# Explosion-proof wheeled inspection vehicle

**Who needs it**
- Oil, gas and chemical plants want inspection rounds, computing and radio coverage in areas where gas may be present, without sending people in.
- Three pilot sites are waiting. The first vehicles must be at work there within nine months, and their electronics will change after the pilots.

**What it is**
- A self-driving, four-wheeled vehicle that carries a computing and radio payload.

**Where it works**
- Gas zone 1, group IIB, class T4, to IEC 60079, in air up to 50 °C. Any enclosure meant to contain an explosion is proof-tested at 15 bar.
- Outdoors and hosed down: IP66.
- Passes 800 mm doors and 1.2 m high pipe bridges, and fits a lift 1.35 m deep.
- Turns round in a 1.6 m aisle.

**What it must do**
- Carry 20 kg of payload, on a mounting plate at least 200 mm square that can be changed without dismantling its housing.
- Weigh no more than 340 kg, payload included.
- Drive at 0.9 m/s or more, climb 20° ramps and cross 20 mm steps.
- Run 8 hours at an average 300 W, from 48 V, which our chargers supply.
- See obstacles, and stop on touch at front and rear when creeping near people.
- Take a 750 N push anywhere along either end, a 1,500 N tow, and a 200 N lift on the handle of the payload's cover.

**Business**
- 60 vehicles a year.
- Build cost of €45,000 at most, for a price of €95,000.
- Made by a small fabrication and machining shop. There is no money for dies, moulds or casting patterns, and one welder does all the welding.

**Design reasoning**

## What the brief asks of the structure

I budget 250 kg for the vehicle but size the drives for 305 kg loaded, or 748 N a wheel. Three cases govern:

- **Explosion test:** 15 bar is 1.5 N/mm² on every flameproof wall.
- **Turning in the aisle:** this decides the steering and, with the ramp, the drive torque.
- **Ramp:** 305 × 9.81 × sin 20° = 1,023 N.

## Keeping gas and sparks apart

| Choice | Taken | Rejected, and why |
|---|---|---|
| Payload housing | 2.28 mm stainless box under nitrogen | Flameproof box: a clamped 440 mm square wall needs 16 mm of steel at 15 bar (0.308 × 1.5 × 440² / 16² = 350 MPa). On 0.79 m² that is about 99 kg, against 14 kg |
| Hull | Welded plate | Cast housing: needs patterns, which also threaten the nine months |
| Steering | Left wheels against right | Steered front wheels: at 35° lock and 690 mm wheelbase the outer corner sweeps about 3.2 m |
| Drives | One flameproof unit in each hub | Motors in the hull: four shaft exits through flameproof walls, plus jointed shafts |
| Battery housing | Eight-sided tunnel | Square tunnel: see below |

The vehicle sweeps 2 × √(338² + 600²) = 1,377 mm as it turns on the spot.

## Three chambers on one deck

A 7.94 mm deck carries a control chamber between two wiring chambers. Most outside leads end in the wiring chambers and reach the controls through potted bushings. Batteries, main fuse and isolator connect straight to the control chamber, through potted entries of their own.

Flameproof entries need at least 8 mm and five turns of thread. The 9.53 mm walls give that directly. The deck doesn't, so its entries get welded bosses with 15 mm of thread.

Over the control chamber the test lifts the lid with 372 × 232 × 1.5 = 129 kN. The 32 M10 bolts around it share this at about 4 kN each on average, and are set to 20 kN; the worst sees 24 and yields at 35. Ten more close the outer ends. The lid is aluminium: as a plain 448 × 508 × 18.2 mm plate it weighs 11 kg, where steel weighs 33.

The batteries hang under the deck, to keep their weight low. The tunnel is folded from 6.35 mm plate. Its widest flat is 124 mm, which gives 1.5 × 124² / (2 × 6.35²) = 286 MPa against a yield of 355. Its open neck, tied by a bulkhead halfway, reaches 290. A square tunnel of the same width has a 219 mm flat and reaches 890 MPa.

## Turning without steering

With 0.5 grip, scrubbing round asks 0.5 × 748 × 345/444 × 0.12 = 35 N m of each wheel. On the ramp the lower pair alone would need 1,023 × 0.12 / 2 = 61 N m.

| Link in each hub | Capacity at the wheel |
|---|---|
| 2 N m motor × 35 × 0.9 | 63 N m, 100 peak |
| Two-stage planetary reducer | 70 N m, 160 peak |
| Spring-applied brake, 2 N m × 35 | 70 N m |
| Three 8 mm dowels on a 36 mm circle | 37 MPa shear at 100 N m |

The wheel turns on two 80 × 100 × 10 angular contact bearings round a hollow spindle, which is also the motor's flameproof housing. All four drives are identical, which serves cost and spares.

## Steps and uneven floors

A rigid frame would lift a wheel on a 20 mm step, so each corner has two equal 125 mm wishbones. From -8° to +13° they give 28 mm up and 17 mm down. Climbing the step takes 748 × 0.0663 = 50 N m.

The damper stands 76 mm ahead of the axle, because the upright's tower and the wishbones occupy the space over the axle. With about 560 N of sprung weight a corner, the price is a twist of 560 × 0.076 = 43 N m on the wishbone bushes.

## Seeing, and touching softly

The lidar spins inside a glass tube. At the test its cap is lifted by 21 kN, so three steel pillars tie it to the base and the silicone cement only seals.

Hollow safety edges close after 3 mm and give 17 mm more. From 0.2 m/s, with an assumed 50 ms delay, the vehicle runs 10 mm and brakes in 2.6 mm, if the floor has the 0.8 grip that the brakes can use (4 × 70 / 0.12 / 305 = 7.7 m/s²). From full speed it needs about 130 mm, so lidar and range sensors must slow it to a creep within a metre of anything.

## A payload that changes after the pilots

The round hatch is a bayonet with six claws. The 220 mm square mounting plate measures 303 mm over its rounded corners and passes the 310 mm neck between the noses. The handle's feet are centred over the hatch's 17.5 mm thick ring, not over its 3 mm skin.

A 0.5 L, 300 bar bottle tops up the nitrogen. I estimate a month per filling, still to be tested.

## What each family is made of

| Pieces | Material | Process, and what it asks |
|---|---|---|
| Deck, chambers, tunnel | S355 | Laser, some folded; tabs and slots place most plates for the one welder |
| Flame-path flanges | S355 | Laser with about 3 mm spare; milled after stress relief |
| Wishbones, uprights, cheeks | S355 | Milled; pivots reamed |
| Entry bosses, tray bosses | S235 | Turned; tapped after welding |
| Spindles, rotor shafts | C45 | Turned, seats ground |
| Wheel hubs | S355 | Turned from tube |
| Lids, lidar housing, rims | 6061-T6 | Milled or turned |
| Body panels | DC01, 1.21 mm | Laser, folded |
| Payload box | 304, 2.28 mm | Laser, folded, welded |
| Box and hatch handles | 304 | Rod bent |
| Sensor guards | Acetal | Laser, drilled |

Motors, reducers, brakes, bearings, tyres, dampers, battery modules, servo drives, lidar, sensors, glands and bushings are bought, because they are proven and need no tooling.

## Leads, assembly and service

Each wheel has one armoured cable, plugged in before the motor cover slides on. A braided conduit joins the lidar box to the front wiring chamber, potted at both ends. Differently keyed plugs keep power, supply, signal and motor leads apart.

1. Weld, stress relieve and machine the hull.
2. Fit entries and terminal strips, lower the control tray, and slide in the batteries.
3. Build the corners on the bench and pin them to the hull.
4. Fit bumpers and lidar, land every outside lead, and bolt the lid down.
5. Add panels, top cover, mast and payload box.

A wheel comes off with its drive still sealed. The control tray is slow to reach: box, top cover and 42 bolts come off first.

## Check against the brief

| Target | Verdict |
|---|---|
| Zone 1, IIB, T4, 50 °C, 15 bar | To be tested; the motor and brake thermistors trip at 130 °C |
| IP66 | To be tested; the chambers have cord seals, the body panels are only a shield |
| Door, bridge, lift | Met: 700 of 800 wide, 1,073 of 1,200 high, 1,180 of 1,350 mm long |
| 1.6 m aisle | Met: 1.38 m |
| Payload 20 kg, 200 mm plate | Plate met, 220 mm; box mounts to be tested under load |
| 340 kg | To be weighed; my estimate is nearer 290 kg than the 250 kg budget, or 310 kg with payload, 5 over the drives' case |
| 0.9 m/s | Met: 85 rpm × π × 0.24 = 1.07 m/s |
| 20° ramp | Torque met: 34 of 63 N m with all four wheels sharing at 340 kg; the lower pair alone would need 68, over its rating. Needs 0.36 grip, to be tested |
| 20 mm step | Torque met, 50 of 63 N m at 305 kg and 55 at 340; grip on the step's edge to be tested |
| 8 h at 300 W, 48 V | Missed over the battery's life. New, it holds 2 × 25.6 × 50 = 2,560 Wh, or 8.5 h, which is enough only while 94 % of the charge is usable; at 80 %, where I put the end of its life, 2,048 Wh give 6.8 h. To have 2,400 Wh even then, each module needs 2,400 / 0.8 / 51.2 = 59 Ah, and more for any charge that must stay unused. Before release I have to work out which cells give that, what weight they add, and whether they need a bigger tunnel, whose walls must then be sized again for 15 bar; the model still has the 50 Ah modules. The buyer must also say whether the chargers reach the 58 V or so that 16 such cells need |
| Sees obstacles, stops on touch | Missed for low obstacles ahead and for touch on ramps with poor grip; touch on the level is to be tested: 12.6 of 17 mm by calculation, with 0.8 grip. Down 20° with 0.5 grip it is 10 + 16 = 26 mm, so creep there must fall to 0.1 m/s. A level 30° lidar fan misses anything under 0.29 m high a metre ahead, and the front range sensors look sideways: a forward one must be added |
| 750 N push | Bar and leg 80 MPa each with the push at the tip, where they yield at 240 and 345; bar screws, frame bolts and deck to be tested, once I have worked out how they share the near leg's 750 × 396 / 111 = 2.7 kN |
| 1,500 N tow | Met: tie under 10 MPa, legs 18, deck about 120, bumper plate under 200 of 355, frame bolts under 3 kN each of 16 |
| 200 N on the cover's handle | Met: 48 MPa in the rod, which yields at 205; under 100 N more, or 12 MPa, on the worst claw |
| €45,000 | Not costed, which takes a priced parts list before release; plate without patterns, identical drives and bought units serve it |
| Nine months, 60 a year, one welder | Not shown; welding hours per vehicle, delivery and certification times have to be worked out |

On floors with 0.8 grip a turn asks 56 N m. At 340 kg it is 62, well within the reducer's 70 but only just within the motor's 63, so how warm the motors get in repeated turns is to be tested.

design.py (build123d, millimetres) builds the pieces and their assembly, and ends with product, the parts list, where each made piece names the folder of its shop programs. Its other words: bodies: what moves as one, the first standing still; joins: how the copies of a body hold; joints: a tree, each at 0 in the pose drawn; stops: copies that meet at the end of a range; loops: pins that close a linkage; couples: gears, screws, belts and cables; rolls: how it runs on the floor; springs: their two ends; cables: drawn only; order: each copy with the way it comes from, and how far; show: about six seconds of the product at work; along: threaded on before the wire is fixed; yearly: how many are made in a year; spec: the ratings, loads, sizes and flows of such a product; drives: what moves each axis; tools: tool points with their payload. Part 1 of 5:

FILE: design.py
"""Explosion-proof wheeled inspection vehicle. x to its left, y to its rear, z up; the lidar looks along -y."""

import math
from functools import cache
from itertools import accumulate

from build123d import *


# Stock
SKIN, BOX_T, BRACKET_T, SHEET, STRIP_T = 1.21, 2.28, 2.66, 3.04, 4.76
TUNNEL_T, PLATE, WALL, SLAB, HEAVY = 6.35, 7.94, 9.53, 15.88, 19.05
PITCH = {3: 0.5, 4: 0.7, 5: 0.8, 6: 1, 8: 1.25, 10: 1.5}
CLEAR = {3: 3.4, 4: 4.5, 5: 5.5, 6: 6.6, 8: 9, 10: 10.5}
ENTRY, BUSHING, FINE, ENTRY_THREAD = 20, 25, 1.5, 15  # IEC 60079-1 entries M20 x 1.5 and M25 x 1.5: over 8 mm and 5 threads engage
UNION_THREAD, FITTING_L = 11, 44
PANEL_HOLE = 22.3  # IEC 60947-5-1 push buttons
PANEL_SCREW, PANEL_CLEAR, GAP = 4, 5, 0.6  # panels: screws, their holes, joints
CLINCH_HOLE = {3: 4.2, 4: 5.4}  # seats of self-clinching nuts
LEAD_IN = 0.5
TAB_L, TAB_H, TAB_PLAY, NARROWEST_SLOT = 30, 5, 0.2, 5.6  # the hull's plates stand on tabs, which are plug welded in the deck's slots

# Running gear
AXLE_Y, AXLE_Z = 345, 120
PIVOT_X, ARM, LOWER_Z, UPPER_Z = 75, 125, 220, 287  # two equal wishbones a corner
KNUCKLE_X = PIVOT_X + ARM
DROOP, BUMP = -8, 13  # degrees of the wishbones: 45 mm at the wheel
PIN, BUSH_D, BUSH_L, BUSH_FLANGE = 12, 14, 12, 1
PIN_SEAT, EYE_SEAT = 7, 4.5  # ISO 7379: each shoulder is borne in both legs, and stands so deep in the one that has its thread
ARM_T, ARM_ROOT, ARM_FORK, FORK_GAP, FORK_DEEP = 22, 89.6, 73, 32, 22
ARM_WAIST, ARM_WINDOW = 70, [(13, 33), (90, 22)]
CHEEK_T, CHEEK_L, CHEEK_GAP, CHEEK_LOW, CHEEK_WINDOW = 23, 133, 92, 187, (199, 332)
CROSS_OFF, CROSS_LOW, CROSS_GROMMET, CROSS_LEADS = 58, 210, 22, [(30, 256), (-30, 256), (0, 230)]  # plates between the cheeks
CROSS_WINDOW = (84, 46, 302)  # width, height, z
RIB_END, RIB_END_H, RIB_TAB, RIB_WEB, RIB_SCALLOP = 125, 20, 251, 22, 16  # ribs from the cheeks to under the partitions
UPRIGHT_T, TOWER_W, TOWER_TOP = 24, 29.8, 179
DAMPER_AHEAD, DAMPER_LOW, DAMPER_TOP, EYE_PIN, EYE_SLEEVE, EYE_W, EYE_ROOM = 76, 138, 285, 10, 14, 15, 16
DAMPER_L, LUG = DAMPER_TOP - DAMPER_LOW, DAMPER_AHEAD - EYE_ROOM / 2
SPRING_D, SPRING_WIRE, SPRING_LOW, SPRING_TOP = 46, 5.5, 36, 124
MOUNT_T, MOUNT_BOLTS = 22, 35
# The buffer meets the upright 18 mm into the bump, and at 13 degrees, or 28 mm, is squeezed 40 % by 2.6 kN. By 35 mm it bears 11 kN and has taken 50 J,
# the spring 17 J over its standing load; the tyre would reach its guard at 37, the piston its floor at 37.6 and the drive's gland the cheek at 41
BUFFER_D, BUFFER_H, BUFFER_X, BUFFER_STUD = 30, 25, KNUCKLE_X - 2, 7.5
BUFFERS = [(s * BUFFER_X, t * AXLE_Y) for t in (-1, 1) for s in (1, -1)]
DAMPER_BORE, DAMPER_GUIDE = (17, 78), 5

# Hub drive
DRIVE_D, DRIVE_PCD, SPIGOT_D, CLOCK_PIN = 126, 115, 96, 5
SPINDLE_REAR, SPINDLE_NOSE, SPINDLE_FLANGE = -38, 74, 12
BEARING_BORE, BEARING_D, BEARING_W, BEARINGS_AT, SHIM_T = 80, 100, 10, (28, 63), 1
SEAL_BORE, SEAL_D, SEAL_W = 90, 110, 12
STATOR_D, STATOR_AT, STACK, MAGNET_BORE, MAGNET_LAND = 70, 50, 30, 40, 8
ROTOR_BEARINGS_AT = (-4, 63)  # 6001: 12 x 28 x 8
FLOATING_HOUSING, WAVE_H = 28.02, 1  # the rear one slides in its seat, against a wave washer
ENCODER_SEAT, KEYED_SEAT, ROTOR_SEAT, MAGNET_SEAT = 7.97, 9.98, 12.01, MAGNET_BORE - 0.03
ROTOR_HOUSING = 28.01  # rotor bearings: k5 on the shaft, which takes 8 of C3's 11 to 25 microns; the standing outer ring slides into H6
WHEEL_SEAT, WHEEL_HOUSING = BEARING_BORE - 0.02, BEARING_D - 0.03  # wheel bearings: the standing inner rings slide on g6, the turning outer ones sit in P7
SHIELD_D, SHIELD_AT, SHIELD_T, SHIELD_PCD = 86, -4, 8, 78
LEAD_WAY, LEAD_WAY_W = (37, 51), 16
BRAKE_AT, BRAKE_L, BRAKE_PCD = SHIELD_AT - SHIELD_T, 32, 66
KEYS_AT, KEY_W, KEY_L, KEY_DEEP = (-19, 83), 3, 10, 1.8  # DIN 6885 on a 10 mm shaft
RATIO, REDUCER_L, REDUCER_PCD, DOWEL, DOWEL_PCD = 35, 36, 68, 8, 36
HUB_D, HUB_BACK, HUB_SHOULDER, NOSE_D, NOSE_BORE, HUB_FACE = 140, 14, 94, 121, 101, 128
HUB_LAND, HUB_FLANGE, HUB_WALL = (17, 21), 8, 4  # the rim sits on a land at one end and on the flange at the other
HUB_NECK, HUB_RECESS = 90, (HUB_SHOULDER, 113)
CLOSURE_D, CLOSURE_T, CLOSURE_SPIGOT, CLOSURE_SINK, CLOSURE_PIN, CLOSURE_PINS_AT = NOSE_D - 0.3, 7, 13.5, 4, 4, 45  # the rim passes over the drive flange
CAP_D, CAP_T, CAP_PCD, CAP_LIP, CAP_LIP_ANGLES = 128, 10, 111, 10, (170, 230)
RIM_D, RIM_BACK, RIM_WEB, RIM_PCD, RING_SEAT, RING_AT, KEEPER_H = 148, 16, 12, 131, 142, 100, 17
RIM_FLANGE, KNURL_DEEP = 4, 0.4
TYRE_D, TYRE_W, TYRE_BORE, TREAD_DEEP, TREAD_COUNT = 240, 102, 142, 5, 18
COVER_FLANGE, COVER_L, COVER_END, COVER_BORE, GLAND_OFF = 8, 84, 12, 92, 12
CONNECTOR, CONNECTOR_OFF, CONNECTOR_EARS, CONNECTOR_PLUG_H = (34, 12, 14), 24.5, 21, 16  # on the brake's back: length, width, height
ENCODER_D = 36
BRAKE_HOLES = [(-22, 0), (22, 0), (-CONNECTOR_EARS, CONNECTOR_OFF), (CONNECTOR_EARS, CONNECTOR_OFF)]  # the encoder's and the socket's
RING_SEAL, RING_GROOVE, COVER_RING_AT, CLOSURE_RING_AT = 2.5, 3.4, -33.3, 3.7  # O-rings: cord, groove, places

# Hull: a welded deck with three flameproof chambers on it and the battery tunnel under it
DECK_Z, DECK_X, DECK_Y, DECK_LIP, TONGUE_X, TONGUE_Y = 342, 328, 373, 404, 100, 468
DECK_TOP = DECK_Z + PLATE
# Windows from x to x and y to y: beside the chambers and round their stays, between the bump stops' bridges, and hand holes between the cheeks
PAIRED_WINDOWS = [(252, 313, -240, -80), (214, 313, -240, -160), (214, 313, -120, -80), (214, 313, 80, 150), (252, 313, 180, 245), (214, 313, 210, 245),
                  (104, 170, -324, -276), (226, 284, -324, -280), (100, 160, 319, 361)]
DECK_WINDOWS = [*PAIRED_WINDOWS, *[(-x1, -x0, y0, y1) for x0, x1, y0, y1 in PAIRED_WINDOWS], (-48, 48, -380, -299), (-48, 48, 299, 350), (-56, 56, -274, -244), (-56, 56, 244, 274)]
CHAMBER_X, CHAMBER_Y, CHAMBER_H, PARTITION_Y = 200, 230, 105, 135
SIDE_TABS, WALL_TABS = (-100, 100), (-140, 140)
FLANGE_T, FLANGE_OUT, FLANGE_IN, PARTITION_LAND = 13, 24, 14, 19  # the welded hull is stress relieved, then 3 mm are milled off its three flame paths
LID_T, LID_THIN, SCALLOP = 18.2, 7, (76, 12)
FLANGE_Z = DECK_TOP + CHAMBER_H
# The lid's bolts are set to 20 kN. The 15 bar test lifts it with 129 kN: 24 kN in the worst bolt, which yields at 35, 105 MPa in the lid, and under 0.1 mm at the flame path
LID_BOLT, BOLTS_X, BOLTS_Y = 10, CHAMBER_X + 12, CHAMBER_Y + 12
SIDE_PITCH, END_PITCH, PARTITION_PITCH = PARTITION_Y / 3, BOLTS_X / 2, BOLTS_X / 5
SIDE_BOLTS = [(s * BOLTS_X, k * SIDE_PITCH) for s in (-1, 1) for k in range(-3, 4)]
END_BOLTS = [(k * END_PITCH, t * BOLTS_Y) for t in (-1, 1) for k in range(-2, 3)]
PARTITION_BOLTS = [(k * PARTITION_PITCH, t * PARTITION_Y) for t in (-1, 1) for k in range(-4, 5)]
LID_BOLTS = SIDE_BOLTS + END_BOLTS + PARTITION_BOLTS
BONDED_SEAL = (10.7, 12.6, 18, 1.5)  # bore of its lip and of its steel ring, outside, thickness: 190 MPa on the lid at the test
LID_DOWELS = [(BOLTS_X, -190), (-BOLTS_X, 190)]
CORD, GROOVE_W, GROOVE_DEEP = 3, 4, 2.3  # sealing cord of the chamber lid
ENTRY_H, STRIP_Y, STRIP_L, STRIP_W = 48, 185, 350, 24
SERVO_X, MOTOR_X, SIGNAL_X, SENSOR_GLAND_X, WHEEL_GLAND_X, MIDDLE_GLAND_X = 135, 95, 45, 162, 118, 38
ENTRIES_X, BUSHINGS_X = (-SERVO_X, 0, SERVO_X), (-MOTOR_X, -SIGNAL_X, SIGNAL_X, MOTOR_X)
UPPER_ENTRY_H, BUSHING_HEAD = 76, 8  # in the middle of each partition, over the strips: charging in front, the fibre behind
FLOOR_ENTRIES = [(s * x, t * STRIP_Y) for t in (-1, 1) for x in (SENSOR_GLAND_X, WHEEL_GLAND_X, MIDDLE_GLAND_X) for s in (1, -1)]
BATTERY_BUSHINGS, ROOF_GROMMET = [(-163, 0), (163, 0)], 32
BOSS_D, BOSS_H, BOSS_PILOT = 15.875, 12, 11
ENTRY_BOSS, BUSHING_BOSS = (28, 31.75), (33, 38.1)  # welded into the deck: pilot, shoulder
TRAY_BOSSES = [(x, y) for x in (-125, 125) for y in (-95, 95)]
STRIP_BOSSES = [(x, t * STRIP_Y) for t in (-1, 1) for x in (-78, 78)]
TUNNEL_Z, TUNNEL_X, TUNNEL_W, TUNNEL_H, TUNNEL_CUT, TUNNEL_R = 203, 296, 116, 88, 54, 10
OCTAGON_W, OCTAGON_H, OCTAGON_CUT, OCTAGON_R = 130, 102, 62, 22
BULKHEAD_LOW, SERIES_LEAD = 20, (18, 95)  # from the tunnel's middle
OPENING_IN, PORT_T, BATTERY_COVER_T, LIP_H, BOLT_SINK = 31, 16, 12, 6, 4
PORT_CORD, PORT_GROOVE_W, PORT_GROOVE_DEEP, PORT_GROOVE_IN = 2, 2.7, 1.5, 16  # the battery covers' cords, between screws and flame path
# The battery covers' screws are A4-80, set to 5 kN
BATTERY_BOLTS = [(y, s * 92) for y in (-58, 0, 58) for s in (-1, 1)] + [(s * y, z) for s in (-1, 1) for y, z in ((102, -54), (120, 0), (102, 54))]
RUNNER_Y, RUNNER_H, RUNNER_SLOT, MODULE_END = 40, 25.4, (70, 11), 270
RUNNER_TOP = TUNNEL_T + RUNNER_H - TUNNEL_H
RETAINER_ROWS = (RUNNER_TOP - 7, RUNNER_TOP + 18)
PAD_IN, PAD_OUT, PAD_FACE, PAD_RELIEF, PAD_TAB = PIVOT_X + CHEEK_T / 2, 250, 407.34, (48, 18), 215
PAD_H = DECK_Z - DAMPER_TOP - MOUNT_T / 2
PAD_OFF = AXLE_Y + DAMPER_AHEAD - PAD_FACE + HEAVY / 2  # from the damper to the middle of its pad
POST, POST_H, POST_HOLES = 12.7, 169, (368, 415, 461, 503)

# Body
BODY_X, BODY_Y, PANEL_LOW, SEAM_Z, SKIRT_Z, FOLD_R = 330, 375, 351, 480, 310, 2
SKIRT_Y, SKIRT_SCREWS, SKIRT_SCREW_Z = (-246, 295), (-225, 274), 325
SKIRT_STRIP_L, SKIRT_STRIP_H, SKIRT_STRIP_HOLE = 120, 42, -40
RETURN_X, HATCHES_TOP, ACCESS_X, CORNER_Y = 293, 432, 78, (-250, 307)
SIDE_POSTS_Y, EDGE_POST_Y, FRONT_POSTS_X, REAR_POSTS_X = (-313, 355), -260, (-250, -100, 100, 250), (-250, 250)
POST_X, POST_Y = BODY_X - SKIN - POST / 2, BODY_Y - SKIN - POST / 2
SIDE_POSTS = [(s * POST_X, y) for s in (1, -1) for y in (*SIDE_POSTS_Y, EDGE_POST_Y)]
BUTTON_POSTS_X = (-40, 40)  # between the buttons, so that the rear panel spans 67 mm behind the stop
END_POSTS = [(x, t * POST_Y) for t, row in ((-1, FRONT_POSTS_X), (1, REAR_POSTS_X + BUTTON_POSTS_X)) for x in row]
ROOF_Z, ROOF_Y, EAVES_Z = 578, (-272, 319), (517, 515)
SLOPE = math.atan2(ROOF_Z - EAVES_Z[0], BODY_Y + ROOF_Y[0])
NOTCH_X, NOTCH_UP, NOTCH_TAB, CONDUIT_X, CONDUIT_UP = 69, 50, 26, 284, 36
NOTCH_Y, NOTCH_Z = NOTCH_UP * math.cos(SLOPE) - BODY_Y, EAVES_Z[0] + NOTCH_UP * math.sin(SLOPE)
LINER_SCREWS = [(x, NOTCH_Y, NOTCH_Z - 14) for x in (-40, 0, 40)]
SLOPE_SCREWS = [(-228, 12), (-80, 18), (80, 18), (228, 12)]  # across, and up the front slope
DRIP_OUT = 9
BAND_Y, BAND_Z, BAND_STEP = (-298, BODY_Y + DRIP_OUT), (482, 505), (315, 498)
SERVICE_Y, SERVICE_Z, SERVICE_D, SERVICE_T, SERVICE_PCD = 32, 388, 120, 8, 104
PORT_D, PORT_HOLE = 58, 60  # isolator and charging socket stand out of the right side
BUTTONS_X, BUTTON_Z = (0, 80, -80), 420  # stop, start and brake release, on the rear panel
RAIL_STAYS = [(s * 236, y) for s in (-1, 1) for y in (-140, 190)]
ROOF_STAYS = [(s * x, y) for s in (-1, 1) for x, y in ((248, -258), (159, 305))]
MAST_AT, EYE_AT = (248, 303), (-293, -225)
BOX_LEADS = [(x, 262) for x in (-SERVO_X, -70, 90, 10)]  # node, pressure switch, antenna and nitrogen, behind the box
STAYS = [*RAIL_STAYS, *ROOF_STAYS, MAST_AT]
MAST_TURN, CLAMP_TURN, MAST_LEAD_OFF, MAST_HEAD = -62, 35, 12.1, (72, 100, 123)
MAST_WELL, MAST_FLOOR = 31, 84
N_THREAD, N_ROOT, N_SOCKET_L, N_PLUG_L = 15.88, 12, 9, 32  # IEC 61169-16 type N, 5/8-24, on the box's back
CLAMP_SCREWS = [(31, -10, 13), (31, -10, 35)]
STAY_L, STAY_AF, STAY_TAP = ROOF_Z - SKIN - DECK_TOP, 17.462, 17
FRONT_BRACKET_X, FRONT_BRACKET_LOW, BRACKET_SCREW_Z, BRACKET_BOLT_Z = (105, 332), 300, 318, 328
BRACKET_SCREWS_X, BRACKET_TOP_SCREW, BRACKET_SPARE_X = (116, 310), (316, -391), 173
SENSOR_H, FRONT_SENSOR, REAR_SENSOR = 48, (292, 335, -PAD_FACE, -298), (290, 332, 305, 389)
FRONT_SENSOR_SCREWS, REAR_SENSOR_SCREWS = [(302, -362), (302, -335)], [(302, 322), (302, 354)]
FRONT_SENSOR_LEAD, REAR_SENSOR_LEAD, SENSOR_ENTRY = 312, 312, 18
REAR_BRACKET_SCREWS, REAR_BRACKET_RISE = (313, 372), 14
POD_X, POD_W, POD_FRONT, POD_TOP, POD_BACK, SOUNDER_Z = 294, 36, 298, 592, 362, 562
POD_SCREWS, POD_LEAD_Y, POD_WELL, COAX_OFF, COAX_HOLE, SOUNDER_STUD = [(POD_X + s * 9, 308) for s in (-1, 1)], 336, 20, 6.3, 6.5, 12

# Bumpers
BUMPER_Y, BUMPER_Z, BUMPER_L, BAR, BAR_LEAD = (540, 559), (158, 192), 680, 25.4, 8
LEG_X, LEG_Y, TIE_W, TIE_Z = 55.5, (421, 464), 38.1, (196, 230)
LIP_L, LIP_T, LEG_SCREW = 24, 9, (432, 254)
STRAP_W, STRAP_T, STRAP_SCREWS_X, STRAP_WEAR = 52, 3, (-16, 16), 12
BUMPER_BOLTS = [(x, y) for x in (-82, 82) for y in (431, 456)]
EDGE_SCREWS_X = (-290, -130, 130, 290)
EDGE_L, EDGE_H, EDGE_DEEP, EDGE_CARRIER, EDGE_WALL = BUMPER_L - 4, 28, 28, 5, 2.5  # it gives 20 mm: 3 to switch, 17 to stop in
DROP_SENSOR = (40, 10, 19)  # behind the front bar, on the outer two of those screws

# Lidar
LIDAR_Y, LIDAR_BOX, LIDAR_BOX_Z, LIDAR_BOX_H, LIDAR_WALL, LIDAR_FLOOR = -468, 164, 392, 105, 19, 15
LIDAR_CORNERS, LIDAR_MOUNTS = 71, [(x, z) for x in (-55, 55) for z in (406, 438)]
SIDE_ENTRY, UNDER_ENTRIES, BOSS_L, SPIGOT_L = (-484, 427), [(50, -507), (-8, -512), (16, -484)], 24, 32
SPIGOT_TAP, EARTH_SCREW = 17.5, (-461, 445)
JUNCTION_X, JUNCTION_Z, JUNCTION_SCREWS = 10, (10, 30), [(-30, -484), (40, -454)]
BASE_D, BASE_H, BASE_FLANGE, BASE_ROOF, BASE_ROOM, BASE_LEAD = 172, 36, 10, 12, 124, 22
LIDAR_RING_D, LIDAR_RING_H, LIDAR_RING_PCD, WINDOW_D, WINDOW_WALL, WINDOW_H = 164, 18, 154, 134, 6, 95
LIDAR_CORD, LIDAR_GROOVE_W, LIDAR_GROOVE_DEEP, LIDAR_O_RING = 2, 2.7, 1.5, 138  # seals outside the flame paths
WINDOW_BED, WINDOW_PLAY = 1.5, 0.25  # silicone cement round the glass, which lets ring and cap grow and shrink; play at the foot of the ring's seat
LIDAR_CAP_D, LIDAR_CAP_H, WINDOW_SEAT, CAP_SEAT, WINDOW_BORE, SCANNER_D, SCANNER_SCREWS = 158, 24, 12, 8, WINDOW_D + 2 * WINDOW_BED, 102, 36
PILLAR_D, PILLAR_L, PILLAR_STUD, PILLAR_TAP, PILLAR_PCD = 7.938, WINDOW_H + 0.1, 9, 13.5, 112  # three inside the window, one of them to the rear
BASE_Z = LIDAR_BOX_Z + LIDAR_BOX_H
RING_Z = BASE_Z + BASE_H
WINDOW_Z = RING_Z + LIDAR_RING_H - WINDOW_SEAT

# Nitrogen store in the right side bay: 0.5 L at 300 bar are 130 L, a month of days that each warm and cool the box by 50 K and leak 1 L
BOTTLE_X, BOTTLE_Y, BOTTLE_D, BOTTLE_L, BOTTLE_WALL, BOTTLE_NECK, BOTTLE_THREAD = -281, 115, 64, 235, 4, 15, 18
CLIP_T, CLIP_W, CLIP_LEGS, CLIP_SCREW, CLIPS_Y = 3, 20, 2.4, 42, (165, 265)
BOTTLE_Z, CLIP_SCREWS = DECK_TOP + CLIP_T + BOTTLE_D / 2, [(BOTTLE_X + CLIP_SCREW, y) for y in CLIPS_Y]
REGULATOR_D, REGULATOR_OFF, REGULATOR_ENDS, NIPPLE_D, NIPPLE_UP, NIPPLE_L = 44, 26, (-26, 64), 20, 46, 58

# Payload box: a pressurised enclosure to IEC 60079-2. As it cools or leaks, the regulator feeds it nitrogen at 2 kPa, 5 L a minute at most; as it warms, its valve
# blows off at 12 kPa (133 MPa in the floor). Only with the store empty does it fall under 0.5 kPa, where its pressure switch takes the supply from all that is in it
RAIL_W, RAIL_T, RAIL_L, RAIL_X, RAIL_Y, FOOT_X, FEET_Y, FOOT_H = 63.5, 12.7, 362, 214, 25, 200, (-105, 155), 20
RAIL_HOLE_Y = 10
BOX_W, BOX_L, BOX_Y, BOX_TOP, BOX_R = 450, 436, -40, 835, 4
BOX_Z = ROOF_Z + RAIL_T + FOOT_H
BOX_H = BOX_TOP - BOX_Z
FOOT_BOSS_H, FOOT_TAP, BULKHEADS_Z = 28, 20, 740
NECK_D, NECK_H, HATCH_GAP, HATCH_D, HATCH_T, HATCH_SKIN, LOCK_R = 356, 14, 1, 364, 10, 3, 172
NECK_BORE, NECK_PILOT, HATCH_SPIGOT, HATCH_RECESS = 310, 312, 7.5, 286  # a bayonet with room for the neck's warp after welding
HATCH_CORD, SEAL_SEAT_D, SEAL_SEAT_DEEP = 7, 329, 3.9  # the sponge cord is squeezed 2.1
CLAWS, NOSE_W, NOSE_R, NOSE_H, CLAW_R, CLAW_STEM, CLAW_FOOT, CLAW_RAMP, HATCH_TURN = 6, 12, 144, 7, 145.5, 12, 10, (24, 3.2), 50.6
HATCH_TOP = BOX_TOP + NECK_H + HATCH_GAP + HATCH_T
HANDLE_ROD, HANDLE_SPAN, HANDLE_H, HANDLE_BEND, HANDLE_Y, HANDLE_TURN = 12.7, 192, 58, 20, 112, 7
LOOP_ROD, LOOP_SPAN, LOOP_H, LOOP_BEND, LOOP_AT = 7.938, 52, 24, 12, (-214, -116)
GRAB_ROD, GRAB_BEND, GRAB_OUT, GRAB_IN, GRAB_SIDE, GRAB_BACK, GRAB_Z = 9.525, 15, 50, 47, 26, 26, 640
SPOKE_ROD, SPOKE_BEND, SPOKE_HOOK, SPOKE_ANGLES, BOSS_R = 6.35, 8, 15, (-40, 104), 11
LUG_ANGLES, VALVE_AT, BLANKS_AT = (-90, -17, 146, 168), (182, -192), [(172, 150), (190, 156)]
SPREADER, SPREADER_T, SPREADER_STUDS = 220, 6.35, 95
NODE_UNITS = {"Edge computer": ((0, -38), (160, 130, 78, "PFLL")), "Storage unit": ((-41, 68), (70, 66, 24, "L")),
              "Mesh radio": ((41, 68), (70, 66, 36, "RL"))}  # place; length, width, height, sockets

# Control tray
TRAY_L, TRAY_W, TRAY_Z = 360, 208, DECK_TOP + BOSS_H
TRAY_BAY, TRAY_NOTCH = (27, 90), (26, 14)  # it passes the upright tails of fuse, isolator and battery at its ends, and the motors' at its sides
SERVOS_AT = [(s * SERVO_X, t * 66) for t in (-1, 1) for s in (1, -1)]
SERVO, CONTROLLER = (88, 40, 48, "LPLM"), (162, 60, 52, "LLSLLL")  # length, width, height, sockets
CONTROLLER_Y, BOARD_Y, DIN_L, END_BRACKET_W, END_BRACKET_H = -72, 72, 300, 8, 18.5
# 48 V power, 12 V supply, signal leads, motor, LC fibre (IEC 61754-20) and round QMA radio (IEC 61169-50): no plug enters another's socket
SOCKETS, SOCKET_DEEP = {"P": (14, 9), "S": (12.5, 10), "L": (11, 11), "M": (31, 9), "F": (7, 9), "R": (10.5,)}, 5
PLUG_H = {"P": 6, "S": 6, "L": 6, "M": 16, "F": 14, "R": 20}
BOARD_L, BOARD_W, BOARD_T, STANDOFF_H = 150, 62, 1.6, 10
BOARD_HOLES = [(x, y) for x in (-70, 0, 70) for y in (-26, 26)]
MODULES = {"Battery protection unit": (36, 74), "Ethernet switch": (22, 72), "Converter 12 V": (22, 70), "Converter 24 V": (32, 74),
           "Edge evaluator": (18, 72), "Safety relay": (45, 76), "Contactor": (45, 76), "Fuse block": (45, 68), "Charge relay": (18, 72)}  # width, height
ROW_L = sum(width for width, _ in MODULES.values())
MODULE_X = {name: end - (ROW_L + MODULES[name][0]) / 2 for name, end in zip(MODULES, accumulate(width for width, _ in MODULES.values()))}
TERMINAL_PITCH, TERMINAL_Y, TERMINAL_DROP = 9, 30.5, 24
BOARD_PLUGS = {"supply": (-52, -22), "controller": (-22, -22), "stop loop": (14, -22),
               "front right": (-51, 22), "rear right": (-17, 22), "rear left": (17, 22), "front left": (51, 22)}

UP = (Align.CENTER, Align.CENTER, Align.MIN)
DOWN = (Align.CENTER, Align.CENTER, Align.MAX)
CUT = Mode.SUBTRACT


# ---------------------------------------------------------------- features that many pieces share

def half_section(*corners):
    """Half section of a turned piece, from corners (diameter, z) or (diameter, z, chamfer)."""
    points = []
    for k, (d, z, *edge) in enumerate(corners):
        here = Vector(d / 2, z)
        beside = [Vector(c[0] / 2, c[1]) for c in (corners[k - 1], corners[(k + 1) % len(corners)])]
        points += [here + (p - here).normalized() * edge[0] for p in beside] if edge else [here]
    with BuildSketch(Plane.XZ) as section:
        Polygon(*points, align=None)
    return section.sketch


def folded(plane, corners, t, r):
    """Section of a folded sheet from the corners of one face; the metal lies to the left of them."""
    points = [Vector(*p) for p in corners]
    ways = [(b - a).normalized() for a, b in zip(points, points[1:])]
    left = [Vector(-w.Y, w.X) for w in ways]
    other = [p + (a + b) * (t / (1 + a.dot(b))) for p, a, b in zip(points, left[:1] + left, left + left[-1:])]
    with BuildSketch(plane) as section:
        Polygon(*points, *other[::-1], align=None)
        for p, q, a, b in zip(points[1:], other[1:], ways, ways[1:]):
            outer, inner = (p, q) if a.cross(b).Z > 0 else (q, p)
            fillet(section.vertices().sort_by_distance(outer)[0], r + t)
            fillet(section.vertices().sort_by_distance(inner)[0], r)
    return section.sketch


def octagon(plane, inset, r):
    """Outline of the battery covers, drawn in by inset."""
    w, h, cut = OCTAGON_W - inset, OCTAGON_H - inset, OCTAGON_CUT - inset * (2 - math.sqrt(2))
    with BuildSketch(plane) as outline:
        Rectangle(2 * w, 2 * h)
        chamfer(outline.vertices(), cut)
        fillet(outline.vertices(), r)
    return outline.sketch


@cache
def hole_form(*corners):
    return Solid.revolve(half_section(*corners).face(), 360, Axis.Z)


def point(d, angle=140):
    """Length of a drill's point."""
    return d / 2 / math.tan(math.radians(angle / 2))


def drilled(d, depth, angle=140):
    """A blind drilled hole under each current location."""
    add(hole_form((0, 0), (d, 0), (d, -depth), (0, -depth - point(d, angle))), mode=CUT)


def tapped(m, depth, pitches=3):
    """A blind tapped hole under each current location, drilled some pitches deeper than its thread."""
    core, floor = round(m - PITCH[m] + 0.049, 1), depth + pitches * PITCH[m]
    add(hole_form((0, 0), (m, 0), (m, -depth), (core, -depth), (core, -floor), (0, -floor - point(core))), mode=CUT)


def bored(d, depth):
    """A plain hole or counterbore under each current location."""
    Cylinder(d / 2, depth, align=DOWN, mode=CUT)


def reamed(d, depth):
    """A fitting bore with its lead-in under each current location."""
    add(hole_form((0, 0), (d + 2 * LEAD_IN, 0), (d, -LEAD_IN), (d, -depth), (0, -depth)), mode=CUT)


def countersunk(m, depth):
    """Clearance hole with the seat of an ISO 10642 head."""
    head = 2.24 * m + 0.2
    add(hole_form((0, 0), (head, 0), (CLEAR[m], (CLEAR[m] - head) / 2), (CLEAR[m], -depth), (0, -depth)), mode=CUT)


def spots(normal, points):
    """Places on a face that looks along normal."""
    return [Location(Plane(p, z_dir=normal)) for p in points]


def ring(pcd, count, z, start=0, way=1):
    """Places on a bolt circle at height z, looking up (way 1) or down."""
    return [Rot(0, 0, start + 360 * k / count) * Pos(pcd / 2, 0, z) * Rot(90 - 90 * way, 0, 0) for k in range(count)]


def level(points, z):
    return [(x, y, z) for x, y in points]


def wall_tabs(*places):
    """Tabs under a wall whose foot lies on y = 0."""
    with Locations(*[(x, 0) for x in places]):
        Box(TAB_L, TAB_H, WALL, align=(Align.CENTER, Align.MAX, Align.MIN))


def top_tab(x, y):
    """A tab on the upper edge of a sketch."""
    return Pos(x, y) * Rectangle(TAB_L, TAB_H, align=(Align.CENTER, Align.MIN), mode=Mode.PRIVATE)


def bent_rod(corners, d, r):
    with BuildPart() as rod:
        with BuildLine() as path:
            FilletPolyline(*corners, radius=r)
        with BuildSketch(Plane(corners[0], z_dir=Vector(corners[1]) - Vector(corners[0]))):
            Circle(d / 2)
        sweep(path=path.line)
    return rod.part


# ---------------------------------------------------------------- hull

def make_deck_plate():
    """Its slots, notches and pilot holes place what is welded to it; each cheek nests between two cross plates, a rib and a pad."""
    crosswise = [(WALL, [(x, t * y) for x in WALL_TABS for y in (PARTITION_Y, CHAMBER_Y - WALL / 2) for t in (-1, 1)] + [(0, LIDAR_Y + (LIDAR_BOX + WALL) / 2)]),
                 (STRIP_T, [(0, t * AXLE_Y + off) for t in (-1, 1) for off in (-CROSS_OFF, CROSS_OFF)]),
                 (HEAVY, [(s * PAD_TAB, t * AXLE_Y - DAMPER_AHEAD + PAD_OFF) for s in (-1, 1) for t in (-1, 1)])]
    lengthwise = [(WALL, [(s * (CHAMBER_X - WALL / 2), y) for s in (-1, 1) for y in SIDE_TABS]),
                  (STRIP_T, [(s * PIVOT_X, t * RIB_TAB) for s in (-1, 1) for t in (-1, 1)] + [(0, 0)])]
    posts = [(x + math.copysign(TAB_PLAY / 2, x), y) for x, y in SIDE_POSTS] + [(x, y + math.copysign(TAB_PLAY / 2, y)) for x, y in END_POSTS]
    with BuildPart() as deck:
        with BuildSketch():
            with Locations((0, (DECK_Y - DECK_LIP) / 2)):
                RectangleRounded(2 * DECK_X, DECK_Y + DECK_LIP, 5)
            RectangleRounded(2 * TONGUE_X, 2 * TONGUE_Y, 8)
            for x0, x1, y0, y1 in DECK_WINDOWS:
                with Locations((x0, y0)):
                    RectangleRounded(x1 - x0, y1 - y0, 12, align=Align.MIN, mode=CUT)
            for turn, slots in ((0, crosswise), (90, lengthwise)):
                for thickness, places in slots:
                    with Locations(*places):
                        Rectangle(TAB_L + TAB_PLAY, max(thickness + TAB_PLAY, NARROWEST_SLOT), rotation=turn, mode=CUT)
            with Locations(*posts):
                Rectangle(POST + TAB_PLAY, POST + TAB_PLAY, mode=CUT)
        extrude(amount=PLATE)
        for d, places in ((8, STAYS + BUFFERS), (BUSHING_BOSS[0] + TAB_PLAY, BATTERY_BUSHINGS), (ENTRY_BOSS[0] + TAB_PLAY, FLOOR_ENTRIES), (BOSS_PILOT + TAB_PLAY, TRAY_BOSSES + STRIP_BOSSES),
                          (6, [(s * BRACKET_TOP_SCREW[0], BRACKET_TOP_SCREW[1]) for s in (-1, 1)] + CLIP_SCREWS),
                          (CLEAR[8], [(x, t * y) for x, y in BUMPER_BOLTS for t in (-1, 1)]),
                          (CLEAR[5], [(s * x, y) for x, y in FRONT_SENSOR_SCREWS + REAR_SENSOR_SCREWS for s in (-1, 1)])):
            with Locations(*places):
                Hole(d / 2)
    return deck.part


def make_chamber_side():
    with BuildPart() as wall:
        Box(2 * CHAMBER_Y, CHAMBER_H, WALL, align=(Align.CENTER, Align.MIN, Align.MIN))
        wall_tabs(*SIDE_TABS)
        with Locations((SERVICE_Y, SERVICE_Z - DECK_TOP)):
            Hole(BUSHING / 2)
        with Locations((-STRIP_Y, ENTRY_H)):
            Hole(ENTRY / 2)
    return wall.part


def cross_wall(thread, places):
    with BuildPart() as wall:
        Box(2 * (CHAMBER_X - WALL), CHAMBER_H, WALL, align=(Align.CENTER, Align.MIN, Align.MIN))
        wall_tabs(*WALL_TABS)
        with Locations(*[(x, ENTRY_H) for x in places]):
            Hole(thread / 2)
    return wall.part


def make_chamber_end():
    return cross_wall(ENTRY, ENTRIES_X)


def make_partition():
    """Has an 8 mm seam on each face all round, under the flange's cross bar too: the two seams close the bar's bolt holes off from both chambers."""
    with BuildPart() as wall:
        add(cross_wall(BUSHING, BUSHINGS_X))
        with Locations((0, UPPER_ENTRY_H)):
            Hole(ENTRY / 2)
    return wall.part


def lid_outline():
    """Of the lid and its flange, scalloped between the bolts of each end."""
    length, depth = SCALLOP
    with BuildSketch() as outline:
        RectangleRounded(2 * (CHAMBER_X + FLANGE_OUT), 2 * (CHAMBER_Y + FLANGE_OUT), 12)
        with GridLocations(END_PITCH, 2 * (CHAMBER_Y + FLANGE_OUT), 4, 2):
            SlotOverall(length, 2 * depth, mode=CUT)
    return outline.sketch


def wiring_openings():
    inner, outer = PARTITION_Y + PARTITION_LAND, CHAMBER_Y - FLANGE_IN
    with BuildSketch() as openings:
        with GridLocations(0, inner + outer, 1, 2):
            RectangleRounded(2 * (CHAMBER_X - FLANGE_IN), outer - inner, 10)
    return openings.sketch


def make_chamber_flange():
    with BuildPart() as flange:  # flat flame path
        with BuildSketch():
            add(lid_outline())
            RectangleRounded(2 * (CHAMBER_X - FLANGE_IN), 2 * (PARTITION_Y - PARTITION_LAND), 8, mode=CUT)
            add(wiring_openings(), mode=CUT)
        extrude(amount=FLANGE_T)
        with Locations(*LID_BOLTS):
            Hole(LID_BOLT / 2)
        with Locations(*level(LID_DOWELS, FLANGE_T)):
            reamed(6, FLANGE_T)
    return flange.part


def lid_groove(width):
    """The band round all three chambers in which the lid's cord lies."""
    with BuildSketch() as band:
        RectangleRounded(2 * CHAMBER_X + 6 + width, 2 * CHAMBER_Y + 6 + width, 14 + width / 2)
        RectangleRounded(2 * CHAMBER_X + 6 - width, 2 * CHAMBER_Y + 6 - width, 14 - width / 2, mode=CUT)
    return band.sketch


def make_chamber_lid():
    with BuildPart() as lid:
        extrude(lid_outline(), amount=LID_T)
        extrude(wiring_openings(), amount=LID_T - LID_THIN, mode=CUT)
        extrude(lid_groove(GROOVE_W), amount=GROOVE_DEEP, mode=CUT)
        with Locations(*LID_BOLTS):
            Hole(CLEAR[LID_BOLT] / 2)
        with Locations(*spots((0, 0, -1), level(LID_DOWELS, 0))):
            reamed(6.2, LID_T)
    return lid.part


def make_tray_boss():
    foot = 1 - PLATE
    with BuildPart() as boss:  # keeps the screws out of the flameproof floor
        revolve(half_section((0, foot), (BOSS_PILOT, foot, LEAD_IN), (BOSS_PILOT, 0), (BOSS_D, 0), (BOSS_D, BOSS_H), (0, BOSS_H)))
        with Locations((0, 0, BOSS_H)):
            tapped(5, 11.5)
    return boss.part


def deck_boss(thread, pilot, shoulder):
    """Gives an entry in the deck its length of thread; z = 0 is flush with the face that the fitting seats on."""
    with BuildPart() as boss:
        revolve(half_section((thread, 0), (pilot, 0, LEAD_IN), (pilot, PLATE), (shoulder, PLATE), (shoulder, ENTRY_THREAD), (thread, ENTRY_THREAD)))
    return boss.part


def make_entry_boss():
    return deck_boss(ENTRY, *ENTRY_BOSS)


def make_bushing_boss():
    return deck_boss(BUSHING, *BUSHING_BOSS)


def make_tunnel_half():
    flat, side = TUNNEL_W - TUNNEL_CUT, TUNNEL_H - TUNNEL_CUT
    corners = [(0, -TUNNEL_H), (flat, -TUNNEL_H), (TUNNEL_W, -side), (TUNNEL_W, side), (flat, TUNNEL_H), (flat, DECK_Z - TUNNEL_Z)]
    with BuildPart() as half:
        extrude(folded(Plane.YZ, corners, TUNNEL_T, TUNNEL_R), amount=TUNNEL_X, both=True)
    return half.part


def make_tunnel_bulkhead():
    """Ties the tunnel's neck together between the two modules: 290 MPa in the wall at the 15 bar test, 175 at the deck's seams."""
    neck, side, slant, top = TUNNEL_W - TUNNEL_CUT - TUNNEL_T, TUNNEL_W - TUNNEL_T, TUNNEL_T * (math.sqrt(2) - 1), DECK_Z - TUNNEL_Z
    half = [(side, BULKHEAD_LOW), (side, TUNNEL_H - TUNNEL_CUT - slant), (neck, TUNNEL_H - slant), (neck, top)]
    with BuildPart() as plate:
        with BuildSketch() as outline:
            Polygon(*half, *[(-y, z) for y, z in half[::-1]], align=None)
            fillet(outline.vertices().group_by(Axis.Y)[1], TUNNEL_R)
            fillet(outline.vertices().group_by(Axis.Y)[-2], TUNNEL_R + TUNNEL_T)
            add(top_tab(0, top))
            with Locations(SERIES_LEAD):
                Circle(CROSS_GROMMET / 2, mode=CUT)
        extrude(amount=STRIP_T / 2, both=True)
    return plate.part


def make_battery_runner():
    with BuildPart() as runner:
        with BuildSketch(Plane.XZ):
            Rectangle(2 * MODULE_END, RUNNER_H, align=(Align.CENTER, Align.MAX))
            with Locations((0, -RUNNER_H / 2)), GridLocations(RUNNER_SLOT[0] + 14, 0, 6, 1):
                SlotOverall(*RUNNER_SLOT, mode=CUT)
        extrude(amount=WALL / 2, both=True)
        for s in (-1, 1):
            with Locations(*spots((s, 0, 0), [(s * MODULE_END, 0, RETAINER_ROWS[0] - RUNNER_TOP)])):
                tapped(5, 11)
    return runner.part


def make_tunnel_flange():
    with BuildPart() as flange:
        with BuildSketch():
            add(octagon(Plane.XY, 0, OCTAGON_R))
            Rectangle(2 * (TUNNEL_W - TUNNEL_CUT) + 4, DECK_Z - TUNNEL_Z, align=(Align.CENTER, Align.MIN))  # closes the neck
            add(octagon(Plane.XY, OPENING_IN, 12), mode=CUT)
        extrude(amount=PORT_T)
        with Locations(*level(BATTERY_BOLTS, PORT_T)):  # blind, with 3 mm of steel behind them
            tapped(6, 9.5, 2)
    return flange.part


def cover_groove(width):
    """The band in which a battery cover's cord lies."""
    with BuildSketch() as band:
        add(octagon(Plane.XY, PORT_GROOVE_IN - width / 2, 14 + width / 2))
        add(octagon(Plane.XY, PORT_GROOVE_IN + width / 2, 14 - width / 2), mode=CUT)
    return band.sketch


def make_battery_cover():
    with BuildPart() as cover:
        extrude(octagon(Plane.XY, 0, OCTAGON_R), amount=BATTERY_COVER_T)
        extrude(octagon(Plane.XY, OPENING_IN + 0.5, 12), amount=-LIP_H)  # a solid spigot locates and stiffens it
        extrude(cover_groove(PORT_GROOVE_W), amount=PORT_GROOVE_DEEP, mode=CUT)
        with Locations(*level(BATTERY_BOLTS, BATTERY_COVER_T)):
            CounterBoreHole(CLEAR[6] / 2, 5.5, BOLT_SINK)
    return cover.part


def make_battery_retainer():
    with BuildPart() as plate:
        with BuildSketch():
            with Locations((0, sum(RETAINER_ROWS) / 2 + 1)):
                RectangleRounded(2 * RUNNER_Y + 22, 41, 4)
            with Locations(*[(s * RUNNER_Y, z) for s in (-1, 1) for z in RETAINER_ROWS]):
                Circle(CLEAR[5] / 2, mode=CUT)
        extrude(amount=SHEET)
    return plate.part


def make_cheek():
    """Carries both wishbones of a corner; x along their pins, y up from the lower one."""
    with BuildPart() as cheek:
        with BuildSketch() as outline:
            with Locations((0, CHEEK_LOW - LOWER_Z)):
                Rectangle(CHEEK_L, DECK_Z - CHEEK_LOW, align=(Align.CENTER, Align.MIN))
            fillet(outline.vertices().group_by(Axis.Y)[0], 10)
            with Locations((0, sum(CHEEK_WINDOW) / 2 - LOWER_Z)):
                RectangleRounded(CHEEK_GAP, CHEEK_WINDOW[1] - CHEEK_WINDOW[0], 7, mode=CUT)
        extrude(amount=CHEEK_T / 2, both=True)
        with Locations(*spots((-1, 0, 0), [(-CHEEK_L / 2, y, 0) for y in (0, UPPER_Z - LOWER_Z)])):
            reamed(PIN, (CHEEK_L + CHEEK_GAP) / 2 + PIN_SEAT)
            bored(10, CHEEK_L)
    return cheek.part


def make_cross_plate():
    """Ties a left cheek to the right one against the side force of a skid turn; y is the vehicle's z."""
    with BuildPart() as plate:
        with BuildSketch():
            with Locations((0, CROSS_LOW)):
                Rectangle(2 * PIVOT_X - CHEEK_T, DECK_Z - CROSS_LOW, align=(Align.CENTER, Align.MIN))
            add(top_tab(0, DECK_Z))
            with Locations(*CROSS_LEADS):
                Circle(CROSS_GROMMET / 2, mode=CUT)
            with Locations((0, CROSS_WINDOW[2])):
                RectangleRounded(*CROSS_WINDOW[:2], 14, mode=CUT)
        extrude(amount=STRIP_T / 2, both=True)
    return plate.part


def make_hull_rib():
    """Takes a cheek's load to under the chambers; x, y are the vehicle's distance from its middle, and its z."""
    root = AXLE_Y - CHEEK_L / 2
    with BuildPart() as rib:
        with BuildSketch():
            web = Polygon((root, DECK_Z), (RIB_END, DECK_Z), (RIB_END, DECK_Z - RIB_END_H), (root, CHEEK_WINDOW[0]), align=None)
            add(top_tab(RIB_TAB, DECK_Z))
            with Locations((root, LOWER_Z), (root, UPPER_Z)):  # for the pins' tips and their tap
                Circle(RIB_SCALLOP / 2, mode=CUT)
        extrude(amount=STRIP_T / 2, both=True)
        with BuildSketch() as window:
            offset(web, -RIB_WEB, kind=Kind.INTERSECTION)
            fillet(window.vertices(), 8)
        extrude(amount=STRIP_T / 2, both=True, mode=CUT)
    return rib.part


def make_damper_pad():
    """x outward from the damper, y up from the mount."""
    inner, outer = PAD_IN - KNUCKLE_X, PAD_OUT - KNUCKLE_X
    with BuildPart() as pad:  # relieved over the upper wishbone
        with BuildSketch():
            Polygon((inner + PAD_RELIEF[0], 0), (outer, 0), (outer, PAD_H), (inner, PAD_H), (inner, PAD_RELIEF[1]), align=None)
            add(top_tab(PAD_TAB - KNUCKLE_X, PAD_H))
        extrude(amount=HEAVY / 2, both=True)
        with Locations(*spots((0, -1, 0), [(s * MOUNT_BOLTS, 0, 0) for s in (-1, 1)])):
            tapped(8, 15)
        for m, x, z in ((5, BRACKET_SCREWS_X[0], BRACKET_SCREW_Z), (8, KNUCKLE_X, BRACKET_BOLT_Z)):
            with Locations((x - KNUCKLE_X, z - DECK_Z + PAD_H)):
                Hole(m / 2)
    return pad.part


def make_panel_post():
    with BuildPart() as post:
        Box(POST, POST, POST_H, align=UP)
        with Locations(*spots((1, 0, 0), [(POST / 2, 0, z - DECK_Z) for z in POST_HOLES])):
            bored(PANEL_SCREW, POST)
    return post.part


def make_skirt_strip():
    with BuildPart() as strip:
        Box(SKIRT_STRIP_L, SKIRT_STRIP_H, STRIP_T, align=(Align.CENTER, Align.MAX, Align.MIN))
        with Locations((SKIRT_STRIP_HOLE, SKIRT_SCREW_Z - DECK_Z)):
            Hole(PANEL_SCREW / 2)
        with BuildSketch():  # behind the skirt
            with Locations((12, SKIRT_SCREW_Z - DECK_Z)):
                SlotOverall(76, 20)
        extrude(amount=STRIP_T, mode=CUT)
    return strip.part


def make_lidar_bracket():
    with BuildPart() as bracket:
        Box(LIDAR_BOX, 101, WALL, align=(Align.CENTER, Align.MIN, Align.MIN))
        fillet(bracket.edges().filter_by(Axis.Z).group_by(Axis.Y)[-1], 5)
        wall_tabs(0)
        with BuildSketch():  # behind the box
            with Locations((0, 68)):
                RectangleRounded(76, 42, 10)
        extrude(amount=WALL, mode=CUT)
        with Locations(*spots((0, 0, -1), [(x, z - DECK_TOP, 0) for x, z in LIDAR_MOUNTS])):
            countersunk(6, WALL)
    return bracket.part


# ---------------------------------------------------------------- suspension

def make_wishbone():
    """x from the inner pivot to the outer one."""
    end = ARM_T / 2
    with BuildPart() as arm:
        with BuildSketch() as outline:
            side = [(-end, ARM_ROOT / 2), (end + 1, ARM_ROOT / 2), (ARM_WAIST, ARM_FORK / 2), (ARM + end, ARM_FORK / 2)]
            Polygon(*side, *[(x, -y) for x, y in side[::-1]], align=None)
            fillet(outline.vertices().filter_by_position(Axis.X, ARM_WAIST - 1, ARM_WAIST + 1), 40)
            with Locations((ARM - FORK_DEEP, 0)):
                RectangleRounded(60, FORK_GAP, 7, align=(Align.MIN, Align.CENTER), mode=CUT)
            chamfer(outline.vertices().group_by(Axis.X)[-1], 1)
        extrude(amount=end, both=True)
        with BuildSketch() as window:
            Polygon(*ARM_WINDOW, *[(x, -y) for x, y in ARM_WINDOW[::-1]], align=None)
            fillet(window.vertices(), 9)
        extrude(amount=end, both=True, mode=CUT)
        for s in (-1, 1):
            with Locations(*spots((0, s, 0), [(0, s * ARM_ROOT / 2, 0)])):
                reamed(BUSH_D, ARM_ROOT)
        with Locations(*spots((0, 1, 0), [(ARM, ARM_FORK / 2, 0)])):
            reamed(PIN, (ARM_FORK + FORK_GAP) / 2 + PIN_SEAT)
            bored(10, ARM_FORK)
    return arm.part

def make_upright():
    """Round the drive, with a tower for the wishbones along y and the damper's lug toward -x."""
    with BuildPart() as upright:
        with BuildSketch() as outline:
            Circle(DRIVE_D / 2)
            Rectangle(TOWER_W, TOWER_TOP, align=(Align.CENTER, Align.MIN))
            fillet(outline.vertices().filter_by_position(Axis.Y, 50, 70), 16)
            with Locations((0, DAMPER_LOW - AXLE_Z + 11)):
                Rectangle(LUG, 29, align=(Align.MAX, Align.MAX))
            fillet(outline.vertices().filter_by_position(Axis.X, -58, -54), 7)
            Polygon((-LUG, 0), (0, 0), (-DRIVE_D / 2 * math.cos(math.radians(22)), -DRIVE_D / 2 * math.sin(math.radians(22))), align=None)
        extrude(amount=UPRIGHT_T / 2, both=True)
        with Locations(*ring(DRIVE_PCD, 6, 0)):
            Hole(CLEAR[5] / 2)
        with Locations((0, -DRIVE_PCD / 2, UPRIGHT_T / 2)):
            reamed(CLOCK_PIN, UPRIGHT_T)
        for s in (-1, 1):
            with Locations(*spots((0, 0, s), [(0, 0, s * UPRIGHT_T / 2)])):
                reamed(SPIGOT_D, UPRIGHT_T)
            with Locations(*spots((s, 0, 0), [(s * TOWER_W / 2, z - AXLE_Z, 0) for z in (LOWER_Z, UPPER_Z)])):
                reamed(BUSH_D, TOWER_W)
        with Locations(*spots((-1, 0, 0), [(-LUG, DAMPER_LOW - AXLE_Z, 0)])):
            tapped(8, 16)
    return upright.part


def make_damper_mount():
    """Around the damper's upper eye; the pin comes in from -y."""
    back, front = PAD_OFF + HEAVY / 2, -17
    with BuildPart() as mount:
        with BuildSketch() as outline:
            Polygon((-30, front), (30, front), (56, 8), (56, back), (-56, back), (-56, 8), align=None)
            fillet(outline.vertices(), 6)
            RectangleRounded(36, EYE_ROOM, 5, mode=CUT)
            with Locations((-MOUNT_BOLTS, PAD_OFF), (MOUNT_BOLTS, PAD_OFF)):
                Circle(CLEAR[8] / 2, mode=CUT)
        extrude(amount=MOUNT_T / 2, both=True)
        with Locations(*spots((0, -1, 0), [(0, front, 0)])):
            reamed(EYE_PIN, EYE_ROOM / 2 + EYE_SEAT - front)
        with Locations(*spots((0, 1, 0), [(0, back, 0)])):
            bored(8, back)
    return mount.part


# ---------------------------------------------------------------- hub drive

def ring_groove(d, floor, z):
    """Corners of an O-ring's groove in a spigot."""
    low, high = z - RING_GROOVE / 2, z + RING_GROOVE / 2
    return (d, low), (floor, low), (floor, high), (d, high)


def make_spindle():
    """Fixed axle and flameproof motor housing in one."""
    seat, nose = BEARINGS_AT[0], ROTOR_BEARINGS_AT[1]
    with BuildPart() as spindle:
        revolve(half_section(
            (SPIGOT_D - 0.05, SPINDLE_REAR, 1), *ring_groove(SPIGOT_D - 0.05, SPIGOT_D - 4, COVER_RING_AT),
            (SPIGOT_D - 0.05, 0), (DRIVE_D, 0, 0.5), (DRIVE_D, SPINDLE_FLANGE, 0.5), (SEAL_BORE, SPINDLE_FLANGE), (SEAL_BORE, seat - 0.5, 1.5),
            (BEARING_BORE + 5, seat - 0.5), (BEARING_BORE + 5, seat), (WHEEL_SEAT, seat), (WHEEL_SEAT, SPINDLE_NOSE, 0.5),
            (ROTOR_HOUSING, SPINDLE_NOSE, 0.5), (ROTOR_HOUSING, nose), (24, nose), (24, STATOR_AT + 8), (STATOR_D - 2, STATOR_AT + 8), (STATOR_D - 2, STATOR_AT),
            (STATOR_D + 0.05, STATOR_AT), (STATOR_D + 0.05, STATOR_AT - STACK - 4), (STATOR_D + 0.6, STATOR_AT - STACK - 5), (STATOR_D + 0.6, SHIELD_AT, 0.3),
            (SHIELD_D, SHIELD_AT), (SHIELD_D, SPINDLE_REAR, 0.8)))
        with Locations(*ring(DRIVE_PCD, 6, SPINDLE_FLANGE)):
            bored(5, SPINDLE_FLANGE)
        with Locations((0, -DRIVE_PCD / 2, SPINDLE_FLANGE)):
            bored(CLOCK_PIN + 0.2, SPINDLE_FLANGE)
        with Locations(*ring(REDUCER_PCD, 6, SPINDLE_NOSE)):
            tapped(5, 10.5)
        with Locations(*ring(SHIELD_PCD, 3, SHIELD_AT, way=-1)):
            tapped(4, 9.5)
    return spindle.part


def make_rotor_shaft():
    rear, front = ROTOR_BEARINGS_AT
    magnets = (STATOR_AT - STACK - 2, STATOR_AT + 2)
    with BuildPart() as shaft:
        revolve(half_section(
            (0, -56), (ENCODER_SEAT, -56, 0.5), (ENCODER_SEAT, -45), (KEYED_SEAT, -45, 0.4), (KEYED_SEAT, rear - 1), (ROTOR_SEAT, rear - 1, 0.4), (ROTOR_SEAT, rear + 8),
            (16, rear + 8), (16, rear + 10), (22, rear + 14), (22, magnets[0]), (MAGNET_SEAT, magnets[0], 0.8),
            (MAGNET_SEAT, magnets[0] + MAGNET_LAND), (22, magnets[0] + MAGNET_LAND), (22, magnets[1] - MAGNET_LAND), (MAGNET_SEAT, magnets[1] - MAGNET_LAND),
            (MAGNET_SEAT, magnets[1]), (44, magnets[1]), (44, magnets[1] + 3, 0.5), (16, magnets[1] + 3), (16, front), (ROTOR_SEAT, front), (ROTOR_SEAT, front + 8.6, 0.4), (KEYED_SEAT, front + 8.6),
            (KEYED_SEAT, 92, 0.5), (0, 92)))
        with BuildSketch(Plane.YZ.offset(5 - KEY_DEEP)):
            with Locations(*[(0, z) for z in KEYS_AT]):
                SlotOverall(KEY_L, KEY_W, rotation=90)
        extrude(amount=KEY_W, mode=CUT)
    return shaft.part


def make_end_shield():
    """Carries the rotor's rear bearing; the brake's disc runs on its back."""
    with BuildPart() as shield:
        revolve(half_section((20, BRAKE_AT), (SHIELD_D - 0.05, BRAKE_AT, 0.5), (SHIELD_D - 0.05, SHIELD_AT, 0.5), (38, SHIELD_AT), (38, SHIELD_AT + 8, 0.5),
                             (FLOATING_HOUSING, SHIELD_AT + 8, 0.5), (FLOATING_HOUSING, SHIELD_AT - WAVE_H), (20, SHIELD_AT - WAVE_H)))
        for d, pcd, start in ((4, BRAKE_PCD, 30), (CLEAR[4], SHIELD_PCD, 0)):
            with Locations(*ring(pcd, 3, SHIELD_AT, start)):
                bored(d, SHIELD_T)
        with BuildSketch(Plane.XY.offset(BRAKE_AT)):  # way for the motor's leads
            with Locations((0, sum(LEAD_WAY) / 2)):
                SlotCenterToCenter(LEAD_WAY[1] - LEAD_WAY[0], LEAD_WAY_W, rotation=90)
        extrude(amount=SHIELD_T, mode=CUT)
    return shield.part


def make_motor_cover():
    """z from the upright's inner face inward. The wheel cable is plugged in with the cover off, which then slides along it on to its spigot."""
    with BuildPart() as cover:
        revolve(half_section((SPIGOT_D, 0, 1), (DRIVE_D, 0, 0.5), (DRIVE_D, COVER_FLANGE, 0.5), (105, COVER_FLANGE), (105, COVER_L, 3), (0, COVER_L),
                             (0, COVER_L - COVER_END), (COVER_BORE, COVER_L - COVER_END), (COVER_BORE, 15), (SPIGOT_D, 15)))
        with Locations(*ring(DRIVE_PCD, 6, COVER_FLANGE)):
            bored(CLEAR[5], COVER_FLANGE)
        with Locations((0, -DRIVE_PCD / 2, COVER_FLANGE)):
            bored(CLOCK_PIN + 0.2, COVER_FLANGE)
        with Locations((0, GLAND_OFF, COVER_L)):
            bored(ENTRY, COVER_END)
    return cover.part


def make_wheel_hub():
    """Steel, like its bearings and the spindle, so that their fits, their preload and the flame gap are the same hot and cold."""
    inner, outer, land, flange = BEARINGS_AT[0] + BEARING_W, BEARINGS_AT[1], HUB_D - 0.05, HUB_SHOULDER - HUB_FLANGE
    cup, barrel, recess = SEAL_D + 2 * HUB_WALL, NOSE_BORE + 2 * HUB_WALL, NOSE_D - 2 * HUB_WALL
    step, neck = HUB_BACK + SEAL_W + HUB_WALL, (inner + 2 + HUB_WALL, outer - 2 - HUB_WALL)
    with BuildPart() as hub:
        revolve(half_section(
            (SEAL_D, HUB_BACK, 1), (cup, HUB_BACK, 0.5), (cup, HUB_LAND[0]), (land, HUB_LAND[0], 0.5), (land, HUB_LAND[1], 0.5), (cup, HUB_LAND[1]), (cup, step), (barrel, step),
            (barrel, neck[0]), (HUB_NECK, neck[0]), (HUB_NECK, neck[1]), (barrel, neck[1]), (barrel, flange), (land, flange, 0.5),
            (land, HUB_SHOULDER, 0.5), (NOSE_D - 0.05, HUB_SHOULDER), (NOSE_D - 0.05, HUB_FACE, 0.8), (NOSE_BORE, HUB_FACE, 1),
            (NOSE_BORE, HUB_RECESS[1]), (recess, HUB_RECESS[1]), (recess, HUB_RECESS[0]), (NOSE_BORE, HUB_RECESS[0]),
            (NOSE_BORE, outer + 12), (WHEEL_HOUSING, outer + 11), (WHEEL_HOUSING, outer), (94, outer), (94, outer - 2),
            (BEARING_BORE + 0.25, outer - 2, 0.5), (BEARING_BORE + 0.25, inner + 2, 0.5),  # flame path round the spindle
            (94, inner + 2), (94, inner), (WHEEL_HOUSING, inner), (WHEEL_HOUSING, HUB_BACK + SEAL_W, 0.8), (SEAL_D, HUB_BACK + SEAL_W)))
        with Locations(*ring(RIM_PCD, 8, HUB_SHOULDER)):
            bored(5, HUB_FLANGE)
        with Locations(*ring(CAP_PCD, 6, HUB_FACE)):
            tapped(4, 8.5)
        with Locations(*ring(CAP_PCD, 2, HUB_FACE, CLOSURE_PINS_AT)):  # for the drive flange's dowels
            reamed(CLOSURE_PIN, 7)
            drilled(CLOSURE_PIN - 0.2, 9)
    return hub.part


def make_drive_flange():
    """Closes the flameproof hub and takes the reducer's torque to it; it stays on when the wheel comes off."""
    foot, spigot = -CLOSURE_SPIGOT, NOSE_BORE - 0.07
    with BuildPart() as flange:
        revolve(half_section((0, foot), (spigot, foot, 1), *ring_groove(spigot, NOSE_BORE - 4, foot + CLOSURE_RING_AT),
                             (spigot, 0), (CLOSURE_D, 0, 0.3), (CLOSURE_D, CLOSURE_T, 0.5), (0, CLOSURE_T)))
        with Locations(*ring(CAP_PCD, 6, CLOSURE_T)):
            CounterBoreHole(CLEAR[4] / 2, 3.75, CLOSURE_SINK, depth=CLOSURE_T)
        with Locations(*ring(CAP_PCD, 6, CLOSURE_T, 30)):  # the hub cap's screws; two longer ones jack the flange off
            bored(4, CLOSURE_T)
        with Locations(*ring(CAP_PCD, 2, CLOSURE_T, CLOSURE_PINS_AT)):
            bored(CLOSURE_PIN + 0.1, CLOSURE_T)
        with Locations(*ring(DOWEL_PCD, 3, foot, way=-1)):
            reamed(DOWEL, 12)
            drilled(DOWEL - 0.2, 14)
    return flange.part
